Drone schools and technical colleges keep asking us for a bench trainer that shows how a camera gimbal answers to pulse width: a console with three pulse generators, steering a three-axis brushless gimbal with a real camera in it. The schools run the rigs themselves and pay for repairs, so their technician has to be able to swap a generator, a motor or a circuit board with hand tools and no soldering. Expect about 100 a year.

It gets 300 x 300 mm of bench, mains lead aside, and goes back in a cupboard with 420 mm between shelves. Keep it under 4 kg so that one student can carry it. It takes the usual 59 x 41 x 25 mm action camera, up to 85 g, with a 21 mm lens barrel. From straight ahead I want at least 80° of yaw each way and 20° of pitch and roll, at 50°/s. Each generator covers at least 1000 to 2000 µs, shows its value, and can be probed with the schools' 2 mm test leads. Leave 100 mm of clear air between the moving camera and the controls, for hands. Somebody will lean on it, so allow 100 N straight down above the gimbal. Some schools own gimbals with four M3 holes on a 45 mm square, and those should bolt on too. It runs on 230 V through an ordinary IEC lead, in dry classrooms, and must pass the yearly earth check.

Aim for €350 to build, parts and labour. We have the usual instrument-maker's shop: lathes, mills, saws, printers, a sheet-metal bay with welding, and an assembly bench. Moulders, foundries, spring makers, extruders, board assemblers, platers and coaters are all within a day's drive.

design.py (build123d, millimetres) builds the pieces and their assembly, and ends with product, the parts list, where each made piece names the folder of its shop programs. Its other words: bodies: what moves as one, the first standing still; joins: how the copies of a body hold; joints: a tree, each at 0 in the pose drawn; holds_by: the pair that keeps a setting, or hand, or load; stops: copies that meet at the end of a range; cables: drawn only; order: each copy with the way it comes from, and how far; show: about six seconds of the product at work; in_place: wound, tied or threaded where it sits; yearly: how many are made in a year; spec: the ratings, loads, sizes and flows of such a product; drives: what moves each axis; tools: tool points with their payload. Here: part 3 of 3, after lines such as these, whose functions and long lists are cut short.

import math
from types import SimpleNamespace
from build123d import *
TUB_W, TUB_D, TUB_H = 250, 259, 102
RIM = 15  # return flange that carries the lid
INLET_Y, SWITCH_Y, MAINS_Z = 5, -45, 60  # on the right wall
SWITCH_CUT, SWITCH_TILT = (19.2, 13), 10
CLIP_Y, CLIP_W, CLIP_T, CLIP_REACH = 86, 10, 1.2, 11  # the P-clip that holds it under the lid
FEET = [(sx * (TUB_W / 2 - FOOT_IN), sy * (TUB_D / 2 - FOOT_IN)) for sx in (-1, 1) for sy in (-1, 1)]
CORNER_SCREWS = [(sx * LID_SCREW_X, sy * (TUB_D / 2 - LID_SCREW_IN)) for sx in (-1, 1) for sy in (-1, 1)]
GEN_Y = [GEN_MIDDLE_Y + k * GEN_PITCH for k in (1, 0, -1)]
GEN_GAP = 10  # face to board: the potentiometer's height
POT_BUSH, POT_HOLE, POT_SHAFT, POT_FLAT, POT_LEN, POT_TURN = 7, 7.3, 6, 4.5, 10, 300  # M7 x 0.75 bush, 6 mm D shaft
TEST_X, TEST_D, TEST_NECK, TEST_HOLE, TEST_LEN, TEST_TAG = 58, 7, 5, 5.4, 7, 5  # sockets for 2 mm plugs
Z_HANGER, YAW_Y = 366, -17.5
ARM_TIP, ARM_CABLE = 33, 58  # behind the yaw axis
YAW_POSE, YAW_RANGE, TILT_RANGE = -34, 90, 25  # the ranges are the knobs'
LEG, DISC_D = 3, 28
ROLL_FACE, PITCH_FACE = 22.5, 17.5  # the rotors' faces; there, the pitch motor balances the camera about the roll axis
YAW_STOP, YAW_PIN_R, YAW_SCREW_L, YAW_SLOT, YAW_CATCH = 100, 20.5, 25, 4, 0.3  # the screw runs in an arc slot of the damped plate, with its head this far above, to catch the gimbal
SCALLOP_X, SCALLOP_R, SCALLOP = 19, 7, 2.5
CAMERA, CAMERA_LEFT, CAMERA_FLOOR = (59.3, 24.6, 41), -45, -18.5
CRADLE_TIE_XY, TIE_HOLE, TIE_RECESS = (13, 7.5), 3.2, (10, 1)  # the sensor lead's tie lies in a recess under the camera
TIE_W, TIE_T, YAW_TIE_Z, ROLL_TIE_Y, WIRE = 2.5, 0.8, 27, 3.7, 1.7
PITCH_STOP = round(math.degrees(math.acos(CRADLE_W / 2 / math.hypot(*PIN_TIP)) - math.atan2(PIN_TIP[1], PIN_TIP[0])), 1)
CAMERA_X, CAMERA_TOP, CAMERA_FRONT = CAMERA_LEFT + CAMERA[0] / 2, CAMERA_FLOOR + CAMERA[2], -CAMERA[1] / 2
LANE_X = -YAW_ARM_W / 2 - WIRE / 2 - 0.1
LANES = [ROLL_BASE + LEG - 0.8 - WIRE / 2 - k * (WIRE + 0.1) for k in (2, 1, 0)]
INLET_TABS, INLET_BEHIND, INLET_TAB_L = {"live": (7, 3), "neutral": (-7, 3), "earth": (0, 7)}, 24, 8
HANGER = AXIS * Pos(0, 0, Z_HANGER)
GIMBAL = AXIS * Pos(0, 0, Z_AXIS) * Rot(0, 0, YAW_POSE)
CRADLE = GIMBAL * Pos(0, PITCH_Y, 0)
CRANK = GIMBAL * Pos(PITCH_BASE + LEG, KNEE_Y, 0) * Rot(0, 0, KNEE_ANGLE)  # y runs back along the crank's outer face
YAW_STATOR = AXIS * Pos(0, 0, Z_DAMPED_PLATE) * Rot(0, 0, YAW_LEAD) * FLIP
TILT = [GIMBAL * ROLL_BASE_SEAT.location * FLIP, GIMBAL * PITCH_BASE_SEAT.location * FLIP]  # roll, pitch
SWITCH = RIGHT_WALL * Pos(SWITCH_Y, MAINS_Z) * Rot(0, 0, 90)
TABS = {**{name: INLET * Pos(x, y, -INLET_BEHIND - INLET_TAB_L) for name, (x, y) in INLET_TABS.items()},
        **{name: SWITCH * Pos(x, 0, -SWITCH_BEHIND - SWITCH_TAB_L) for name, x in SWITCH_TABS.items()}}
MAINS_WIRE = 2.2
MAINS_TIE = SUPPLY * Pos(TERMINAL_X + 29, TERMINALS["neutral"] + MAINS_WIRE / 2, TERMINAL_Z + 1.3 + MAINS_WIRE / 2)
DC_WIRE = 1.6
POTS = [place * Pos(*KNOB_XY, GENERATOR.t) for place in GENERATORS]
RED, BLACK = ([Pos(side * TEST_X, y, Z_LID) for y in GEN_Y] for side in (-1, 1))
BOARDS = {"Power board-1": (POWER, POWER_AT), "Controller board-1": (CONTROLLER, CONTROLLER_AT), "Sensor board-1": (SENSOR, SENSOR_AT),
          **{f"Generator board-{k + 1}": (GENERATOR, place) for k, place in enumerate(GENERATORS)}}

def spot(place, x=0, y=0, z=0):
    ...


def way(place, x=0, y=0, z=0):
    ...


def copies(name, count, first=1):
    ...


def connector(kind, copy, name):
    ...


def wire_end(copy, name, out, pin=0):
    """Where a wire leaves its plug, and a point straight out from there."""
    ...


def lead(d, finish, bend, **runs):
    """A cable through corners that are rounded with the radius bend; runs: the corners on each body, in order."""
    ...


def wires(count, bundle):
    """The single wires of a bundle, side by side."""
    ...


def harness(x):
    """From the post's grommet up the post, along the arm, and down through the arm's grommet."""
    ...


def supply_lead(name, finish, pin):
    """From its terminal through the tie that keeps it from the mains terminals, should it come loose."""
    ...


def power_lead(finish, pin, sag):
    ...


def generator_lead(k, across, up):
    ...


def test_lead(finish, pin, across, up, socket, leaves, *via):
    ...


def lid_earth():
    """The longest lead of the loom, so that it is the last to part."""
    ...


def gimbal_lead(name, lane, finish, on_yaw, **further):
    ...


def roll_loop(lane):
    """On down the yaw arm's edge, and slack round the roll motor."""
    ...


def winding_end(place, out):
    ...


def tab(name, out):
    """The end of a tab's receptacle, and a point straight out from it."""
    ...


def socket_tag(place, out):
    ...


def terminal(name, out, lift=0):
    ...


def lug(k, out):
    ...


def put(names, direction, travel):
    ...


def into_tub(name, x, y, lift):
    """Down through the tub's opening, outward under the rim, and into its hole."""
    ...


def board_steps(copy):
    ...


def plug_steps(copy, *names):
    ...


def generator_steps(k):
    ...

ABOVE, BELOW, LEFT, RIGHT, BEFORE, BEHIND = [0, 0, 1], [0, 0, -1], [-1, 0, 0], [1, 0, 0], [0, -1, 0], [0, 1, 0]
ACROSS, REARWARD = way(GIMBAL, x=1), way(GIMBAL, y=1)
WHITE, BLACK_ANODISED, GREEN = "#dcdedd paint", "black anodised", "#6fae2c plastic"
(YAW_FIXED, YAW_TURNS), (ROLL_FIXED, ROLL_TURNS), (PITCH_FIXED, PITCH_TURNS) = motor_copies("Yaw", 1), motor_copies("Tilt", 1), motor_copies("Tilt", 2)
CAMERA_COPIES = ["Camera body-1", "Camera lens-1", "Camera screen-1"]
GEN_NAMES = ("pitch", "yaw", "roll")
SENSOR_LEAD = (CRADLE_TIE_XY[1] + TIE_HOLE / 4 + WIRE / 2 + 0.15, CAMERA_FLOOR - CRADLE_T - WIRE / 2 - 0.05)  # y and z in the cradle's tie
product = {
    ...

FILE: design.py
    "joins": [
        ["Post saddle-1", "Tub-1", "weld"],  # TIG stitches to the rear wall and the floor
        ["Rear rib-1", "Tub-1", "weld"], ["Rear rib-1", "Post saddle-1", "weld"],  # TIG stitches from below
        ["Left wall-1", "Tub-1", "weld"], ["Right wall-1", "Tub-1", "weld"],  # TIG corner seams, ground round
        ["Arm-1", "Post-1", "weld"], ["Hanger plate-1", "Arm-1", "weld"],  # TIG all round, ground flush
        ["Earth stud-1", "Tub-1", "weld"], ["Earth stud-2", "Tub-1", "weld"], ["Earth stud-3", "Lid-1", "weld"], ["Loom stud-1", "Lid-1", "weld"],  # capacitor discharge
        *[[nut, "Tub-1", "press"] for nut in copies("Rim nut", 4) + copies("Floor nut", 4) + copies("Floor standoff", 4)],
        ["Rim nut-5", "Left wall-1", "press"], *[[nut, "Right wall-1", "press"] for nut in ["Rim nut-6", *copies("Inlet nut", 2)]],
        *[[nut, "Post saddle-1", "press"] for nut in copies("Saddle nut", 2)],
        ["Tube plug-1", "Arm-1", "press"], ["Post grommet-1", "Post-1", "snap"], ["Arm grommet-1", "Arm-1", "snap"],
        ["Switch housing-1", "Right wall-1", "snap"], ["Notice label-1", "Tub-1", "glue"],
        *[[f"Receptacle-{k}", "Mains inlet-1" if name in INLET_TABS else "Switch housing-1", "press"] for k, name in enumerate(TABS, 1)],
        *[[connector("Header", copy, name), copy, "solder"] for copy, (board, _) in BOARDS.items() for name in board.sockets],
        *[[f"{part}-{k}", f"Generator board-{k}", "solder"] for part in ("Display", "Potentiometer body") for k in (1, 2, 3)],
        *[[f"Knob-{k}", f"Potentiometer shaft-{k}", "press"] for k in (1, 2, 3)],
        *[[ball, deck, "snap"] for ball in copies("Damper ball", 4) for deck in ("Top plate-1", "Damped plate-1")],  # the rubber lips are buttoned through
        ["Pitch stop pin-1", "Roll arm-1", "press"],  # flush with the leg's far face
        ["Plate cable tie-1", "Damped plate-1", "tie"], ["Yaw cable tie-1", "Yaw arm-1", "tie"], ["Roll cable tie-1", "Roll arm-1", "tie"], ["Cradle cable tie-1", "Cradle-1", "tie"],
        ["Harness tie-1", "Harness sleeve-1", "tie"],
        *[["Strap-1", held, "tie"] for held in ("Cradle-1", "Camera body-1", "Lens plate-1")],  # a box stitch closes the lower eye; the free end is drawn tight and closed by hook and loop
    ],
    "joints": [
        {"name": "yaw", "type": "hinge", "on": "frame", "moves": "yaw link", "at": spot(YAW_STATOR), "axis": ABOVE, "range": [-YAW_STOP - YAW_POSE, YAW_STOP - YAW_POSE]},
        {"name": "roll", "type": "hinge", "on": "yaw link", "moves": "roll link", "at": spot(GIMBAL, y=ROLL_FACE), "axis": REARWARD, "range": [-TILT_RANGE, TILT_RANGE]},
        {"name": "pitch", "type": "hinge", "on": "roll link", "moves": "pitch link", "at": spot(CRADLE, x=PITCH_FACE), "axis": ACROSS, "range": [-PITCH_STOP, PITCH_STOP]},
        *[{"name": f"{name} knob", "type": "hinge", "on": "frame", "moves": f"{name} knob", "at": spot(POTS[k - 1], z=GEN_GAP), "axis": BELOW, "range": [0, POT_TURN],
           "holds_by": [f"Potentiometer shaft-{k}", f"Potentiometer body-{k}"]} for k, name in enumerate(GEN_NAMES, 1)],
        {"name": "mains switch", "type": "hinge", "on": "frame", "moves": "rocker", "at": spot(SWITCH, z=1), "axis": way(SWITCH, y=1), "range": [-2 * SWITCH_TILT, 0],
         "holds_by": ["Switch rocker-1", "Switch housing-1"]},
    ],
    # At power-on the controller turns yaw gently against one stop, until the camera's gyro stands still, and counts the heading from there.
    "stops": [*[{"joint": "yaw", "at": s * YAW_STOP - YAW_POSE, "between": ["Yaw stop screw-1", "Damped plate-1"]} for s in (-1, 1)],
              *[{"joint": "pitch", "at": s * PITCH_STOP, "between": ["Cradle-1", "Pitch stop pin-1"]} for s in (-1, 1)]],
    # Peak torque is the motor's constant times 12 V over its resistance: 0.08 N m/A x 1 A for yaw, 0.075 N m/A x 0.8 A for roll and pitch.
    "drives": [
        {"joint": "yaw", "by": ["Yaw stator-1", "Yaw magnet ring-1"], "rated": 0.06, "peak": 0.08, "speed": 60, "brake": False},
        {"joint": "roll", "by": ["Tilt stator-1", "Tilt magnet ring-1"], "rated": 0.04, "peak": 0.06, "speed": 60, "brake": False},
        {"joint": "pitch", "by": ["Tilt stator-2", "Tilt magnet ring-2"], "rated": 0.04, "peak": 0.06, "speed": 60, "brake": False},
    ],
    "tools": [{"on": "Cradle-1", "at": spot(CRADLE, CAMERA_X, 0, CAMERA_FLOOR + CAMERA[2] / 2), "payload_kg": 0.085}],
    # Rails: 230 V, 0.4 A at most, from the inlet (slow 2 A fuse), through the rocker in the live core, to the supply; the rocker cuts all drives.
    #   The inlet's earth has a stud of its own on the tub; a second stud earths supply and lid. The stand is earthed through its sleeves and screws. The supply's minus is bonded to the second stud.
    #   12 V, 4.2 A from the supply to the power board (3 A fuse in a holder), and on to the controller by the red and black pair in the post, 22 AWG in 3 A plugs:
    #   0.35 A in use, 2.75 A with all three motors at their peak.
    #   5 V, 0.5 A from the power board's regulator to the three generators, 30 mA each. 3.3 V, 0.1 A from the controller's step-down converter to its processor and both sensors.
    # Yaw, roll and pitch motors: each on its own DRV8313 (2.5 A) on the controller, 1, 0.8 and 0.8 A peak, by three silicone wires. They have no brakes and no encoders, and they sound the ready beep.
    #   The controller gives each 1 W while it holds, and switches off a motor that doesn't follow for three seconds.
    # Camera sensor: I2C on the controller, by the four white wires. Generators: three-core leads to the power board, whose four-core lead takes the three pulses
    #   up the post to the controller's timer inputs, and whose test lead takes each through 1 kilohm to its red socket; the black sockets are on ground.
    #   These leads and the lid's earth form a loom with a service loop, so that the lid can lie beside the tub with all plugs in.
    # The camera runs on its own battery and has no lead. Each loop at an axis is free from tie to tie; here its points are shared between the two links
    "cables": [
        *[lead(MAINS_WIRE, finish, 7, frame=points) for finish, points in (
            ("brown plastic", [*tab("live", 10), (68, -25, MAINS_Z + 16), *tab("line", 18)[::-1]]),
            ("brown plastic", [*tab("load", 26), *[spot(MAINS_TIE, x, MAINS_WIRE / 2, -MAINS_WIRE / 2) for x in (19, -6)], *terminal("live", 8)[::-1]]),
            ("blue plastic", [*tab("neutral", 34), *terminal("neutral", 44)[::-1]]),
            ("blue plastic", [*tab("lamp", 34), *terminal("neutral", 58, MAINS_WIRE)[::-1]]),
            (GREEN, [*tab("earth", 20), *lug(0, 16)[::-1]]),
            (GREEN, [*lug(1, 14), *terminal("earth", 22)[::-1]]))],
        lid_earth(),
        lead(DC_WIRE, GREEN, 5, frame=[*lug(1, 8), *terminal("minus", 32, DC_WIRE)[::-1]]),  # crimped in with the supply's earth
        supply_lead("plus", "red plastic", 0.5), supply_lead("minus", "black plastic", -0.5),
        generator_lead(0, 1.1, -1.1), generator_lead(1, 1.1, 1.1), generator_lead(2, -1.1, -1.1),
        *[test_lead("red plastic", k - 1.5, across, up, RED[k], GEN_Y[k]) for k, (across, up) in enumerate(((0, 2.4), (-2.4, 0), (0, -2.4)))],
        test_lead("black plastic", 1.5, 2.4, 0, BLACK[0], CLIP_Y - 12, (-TEST_X, CLIP_Y - 12, 83)),
        *[lead(1.2, "black plastic", 6, frame=[*socket_tag(a, 10), *socket_tag(b, 10)[::-1]]) for a, b in zip(BLACK, BLACK[1:])],
        power_lead("red plastic", 0.5, sag=0),
        power_lead("black plastic", -0.5, sag=4),
        lead(1.8, "black plastic", 6, frame=[*wire_end("Power board-1", "signals", 20), *harness(1.4)[:-1], spot(HANGER, 1.4, ARM_CABLE, -26), spot(HANGER, 16, 38, -17), spot(HANGER, 24.8, 26, -14),
                                             spot(HANGER, 32.5, 22, -13), spot(HANGER, 35, 16, -14.5), *wire_end("Controller board-1", "signals", 4)[::-1]]),
        *wires(3, lead(WIRE, "black rubber", 5.6, frame=[*wire_end("Controller board-1", "yaw", 8), *winding_end(YAW_STATOR, 29)])),
        *gimbal_lead("roll", 0, "black rubber", [spot(GIMBAL, LANE_X, LANES[0], 19.7), *winding_end(TILT[0], 9.2)]),
        *gimbal_lead("pitch", 1, "black rubber", roll_loop(1),
                     roll_link=[spot(GIMBAL, 4, 30, -21), spot(GIMBAL, SCALLOP_X, 29, -10.8), spot(GIMBAL, SCALLOP_X, 13.5, -10.8), spot(CRANK, -LEG - 0.95, 11.8, 0), *winding_end(TILT[1], 5.4)]),
        *gimbal_lead("sensor", 2, "white rubber", roll_loop(2),
                     roll_link=[spot(GIMBAL, 6, 32, -23), spot(GIMBAL, 24, 26, 0), spot(CRANK, 0.95, 22, 0), spot(CRANK, 0.95, -3.5, 0), spot(CRANK, 2.5, -2, -14), spot(GIMBAL, 35, 27, -25)],
                     pitch_link=[spot(CRADLE, 21, *SENSOR_LEAD), spot(CRADLE, CRADLE_TIE_XY[0] - 2, *SENSOR_LEAD),
                                 spot(CRADLE, 7.5, SENSOR_LEAD[0], SENSOR_LEAD[1] - 3), *wire_end("Sensor board-1", "out", 8)[::-1]]),
    ],
    "order": [
        {"put": ["Tub-1"]}, *[into_tub(nut, x, y, -10) for nut, (x, y) in zip(copies("Rim nut", 4), CORNER_SCREWS)],
        *[into_tub(nut, x, y, 10) for nut, (x, y) in zip(copies("Floor nut", 4), FEET)], put(copies("Floor standoff", 4), BELOW, 12), put(copies("Earth stud", 2), ABOVE, 110),
        {"group": "saddle", "steps": [{"put": ["Post saddle-1"]}, put(copies("Saddle nut", 2), BEFORE, 10)]}, {"put": ["@saddle"], "path": [[0, -20, 0], [0, 0, TUB_H + 10]]},
        {"put": ["Rear rib-1"], "path": [[0, -2 * RIM, 0], [0, 0, 20]]},
        {"group": "left wall", "steps": [{"put": ["Left wall-1"]}, put("Rim nut-5", BELOW, 10)]}, put("@left wall", LEFT, 20),
        {"group": "right wall", "steps": [{"put": ["Right wall-1"]}, put("Rim nut-6", BELOW, 10), put(copies("Inlet nut", 2), LEFT, 20)]}, put("@right wall", RIGHT, 20),
        put(copies("Foot", 4) + copies("Foot washer", 4), BELOW, 15), put(copies("Foot screw", 4), BELOW, 20),
        {"put": ["Power supply-1", "Terminal cover-1"], "path": [[0, 0, 10], [0, -RIM, 0], [0, 0, TUB_H]]},
        put(copies("Supply lock washer", 2), BELOW, 10), put(copies("Supply screw", 2), BELOW, 10),
        put(copies("Earth contact washer", 2), ABOVE, 15), put(copies("Earth ring terminal", 2), ABOVE, 15), put("Earth ring terminal-3", ABOVE, 15),
        put(copies("Earth lock washer", 2), ABOVE, 15), put(copies("Earth nut", 2), ABOVE, 15),
        put("Mains inlet-1", RIGHT, 40), put(copies("Inlet screw", 2), RIGHT, 12), put(["Switch housing-1", "Switch rocker-1"], RIGHT, 25),
        put(copies("Receptacle", len(TABS)) + copies("Receptacle sleeve", len(TABS)), LEFT, 12), {"put": ["Mains tie-1"], "in_place": "tied"},
        {"group": "power board", "steps": board_steps("Power board-1")}, put("@power board", ABOVE, 100), put(copies("Power board screw", 4), ABOVE, 10),
        *plug_steps("Power board-1", "in"), {"put": ["DC tie-1"], "in_place": "tied"},
        {"group": "stand", "steps": [{"put": ["Post-1"]}, put("Arm-1", BEFORE, 20), put("Hanger plate-1", ABOVE, 10)]},
        put("@stand", BEHIND, 20), put(copies("Post sleeve", 2), BEHIND, 15), put(copies("Post washer", 2), BEHIND, 10), put(copies("Post screw", 2), BEHIND, 25),
        {"put": ["Harness sleeve-1"], "in_place": "threaded"},  # the harness, tested and with its plugs on, is drawn in by a cord through the bare holes and the arm's open end
        put("Post grommet-1", BEFORE, 12), put("Arm grommet-1", BELOW, 10), put("Tube plug-1", BEFORE, 12),
        {"put": [connector("Plug", "Power board-1", name) for name in ("gimbal", "signals")], "path": [[0, 7, 0], [0, 0, TUB_H]]},
        {"put": ["Harness tie-1"], "in_place": "tied"},  # too large for the grommet, it takes a pull on the harness
        *[step for k in (1, 2, 3) for step in generator_steps(k)],
        {"group": "lid", "steps": [
            {"put": ["Lid-1"]}, put(["Earth stud-3", "Loom stud-1"], BELOW, 15), put([f"@generator {k}" for k in (1, 2, 3)], BELOW, 20), put(copies("Face screw", 12), ABOVE, 10),
            put(copies("Signal socket", 3) + copies("Ground socket", 3) + copies("Socket contact", 6), ABOVE, 15), put(copies("Socket nut", 6), BELOW, 15),
            put("Earth contact washer-3", BELOW, 15), put("Earth ring terminal-4", BELOW, 15), put("Earth lock washer-3", BELOW, 15), put("Earth nut-3", BELOW, 15),
            *[step for k in (1, 2, 3) for step in plug_steps(f"Generator board-{k}", "out")], put("Loom clip-1", BELOW, 15), put("Loom washer-1", BELOW, 15), put("Loom nut-1", BELOW, 15)]},
        *plug_steps("Power board-1", *GEN_NAMES, "test"), {"put": copies("Loom tie", 2), "in_place": "tied"},  # with the lid beside the tub
        put("@lid", ABOVE, 30), put(copies("Lid screw", 6), ABOVE, 12), put("Notice label-1", BEFORE, 5),
        {"group": "sensor", "steps": board_steps("Sensor board-1")}, {"group": "controller", "steps": board_steps("Controller board-1")},
        {"group": "roll arm", "steps": [{"put": ["Roll arm-1"]}, put("Pitch stop pin-1", -REARWARD, 6)]},
        {"group": "gimbal", "steps": [
            {"put": ["Yaw arm-1"]}, put(YAW_FIXED + YAW_TURNS, ABOVE, 10), put(copies("Rotor screw", 4), BELOW, 10),
            put(ROLL_FIXED + ROLL_TURNS, -REARWARD, 10), put(copies("Motor screw", 4, 5), REARWARD, 10),
            put("@roll arm", -REARWARD, 10), put(copies("Rotor screw", 4, 5), -REARWARD, 10),
            put(PITCH_FIXED + PITCH_TURNS, -ACROSS, 10), put(copies("Motor screw", 4, 9), ACROSS, 10),
            put("Cradle-1", -ACROSS, 10), put(copies("Motor screw", 4, 13), -ACROSS, 10),
            put("@sensor", BELOW, 10), put(copies("Sensor screw", 2), BELOW, 10),
            put("Damped plate-1", ABOVE, 10), put(copies("Motor screw", 4), ABOVE, 10),
            put("Yaw stop screw-1", ABOVE, 30), put("Yaw stop nut-1", BELOW, 10),
            put(copies("Controller spacer", 4), ABOVE, 10), put("@controller", ABOVE, 10), put(copies("Controller screw", 4), ABOVE, 12), put(copies("Controller nut", 4), BELOW, 6),
            *plug_steps("Sensor board-1", "out"), *plug_steps("Controller board-1", "yaw", "roll", "pitch", "sensor"),
            {"put": ["Plate cable tie-1", "Yaw cable tie-1", "Roll cable tie-1", "Cradle cable tie-1"], "in_place": "tied"}]},
        put(copies("Hanger washer", 4), ABOVE, 10), put(copies("Hanger lock washer", 4), ABOVE, 10), put(copies("Hanger screw", 4), ABOVE, 20),
        put(copies("Hanger spacer", 4), BELOW, 15), put("Top plate-1", BELOW, 15), put(copies("Hanger nut", 4), BELOW, 10),
        put(copies("Damper ball", 4), BELOW, 10), put("@gimbal", BELOW, 30), *plug_steps("Controller board-1", "power", "signals"),
        put(CAMERA_COPIES, -REARWARD, 35), put("Lens plate-1", -REARWARD, 10), {"put": ["Strap-1"], "in_place": "threaded"},
    ],
    "show": [
        {"move": {"yaw knob": 150, "pitch knob": 150, "roll knob": 150, "yaw": -YAW_POSE}, "light": True, "seconds": 1},
        {"move": {"yaw knob": 250, "yaw": 60 - YAW_POSE}, "seconds": 1},
        {"move": {"pitch knob": 300, "pitch": 25, "yaw knob": 150, "yaw": -YAW_POSE}, "seconds": 1},
        {"move": {"pitch knob": 0, "pitch": -25, "yaw knob": 70, "yaw": -48 - YAW_POSE}, "seconds": 1},
        {"move": {"pitch knob": 150, "pitch": 0, "roll knob": 300, "roll": 25}, "seconds": 0.8},
        {"move": {"roll knob": 0, "roll": -25}, "seconds": 1},
        {"move": {"roll knob": 150, "roll": 0, "yaw knob": round(POT_TURN / 2 * (1 + YAW_POSE / YAW_RANGE)), "yaw": 0}, "seconds": 0.7},
    ],
    "spec": {"grams": 3000, "size": [None, None, Z_HANGER + 4.5], "volts": 230, "watts": 7, "mates": [["Hanger plate-1", "holes 45"]],
             "loads": [{"on": "Hanger plate-1", "newtons": 100, "way": BELOW, "at": spot(HANGER)}]},  # a hand that leans on the stand
}
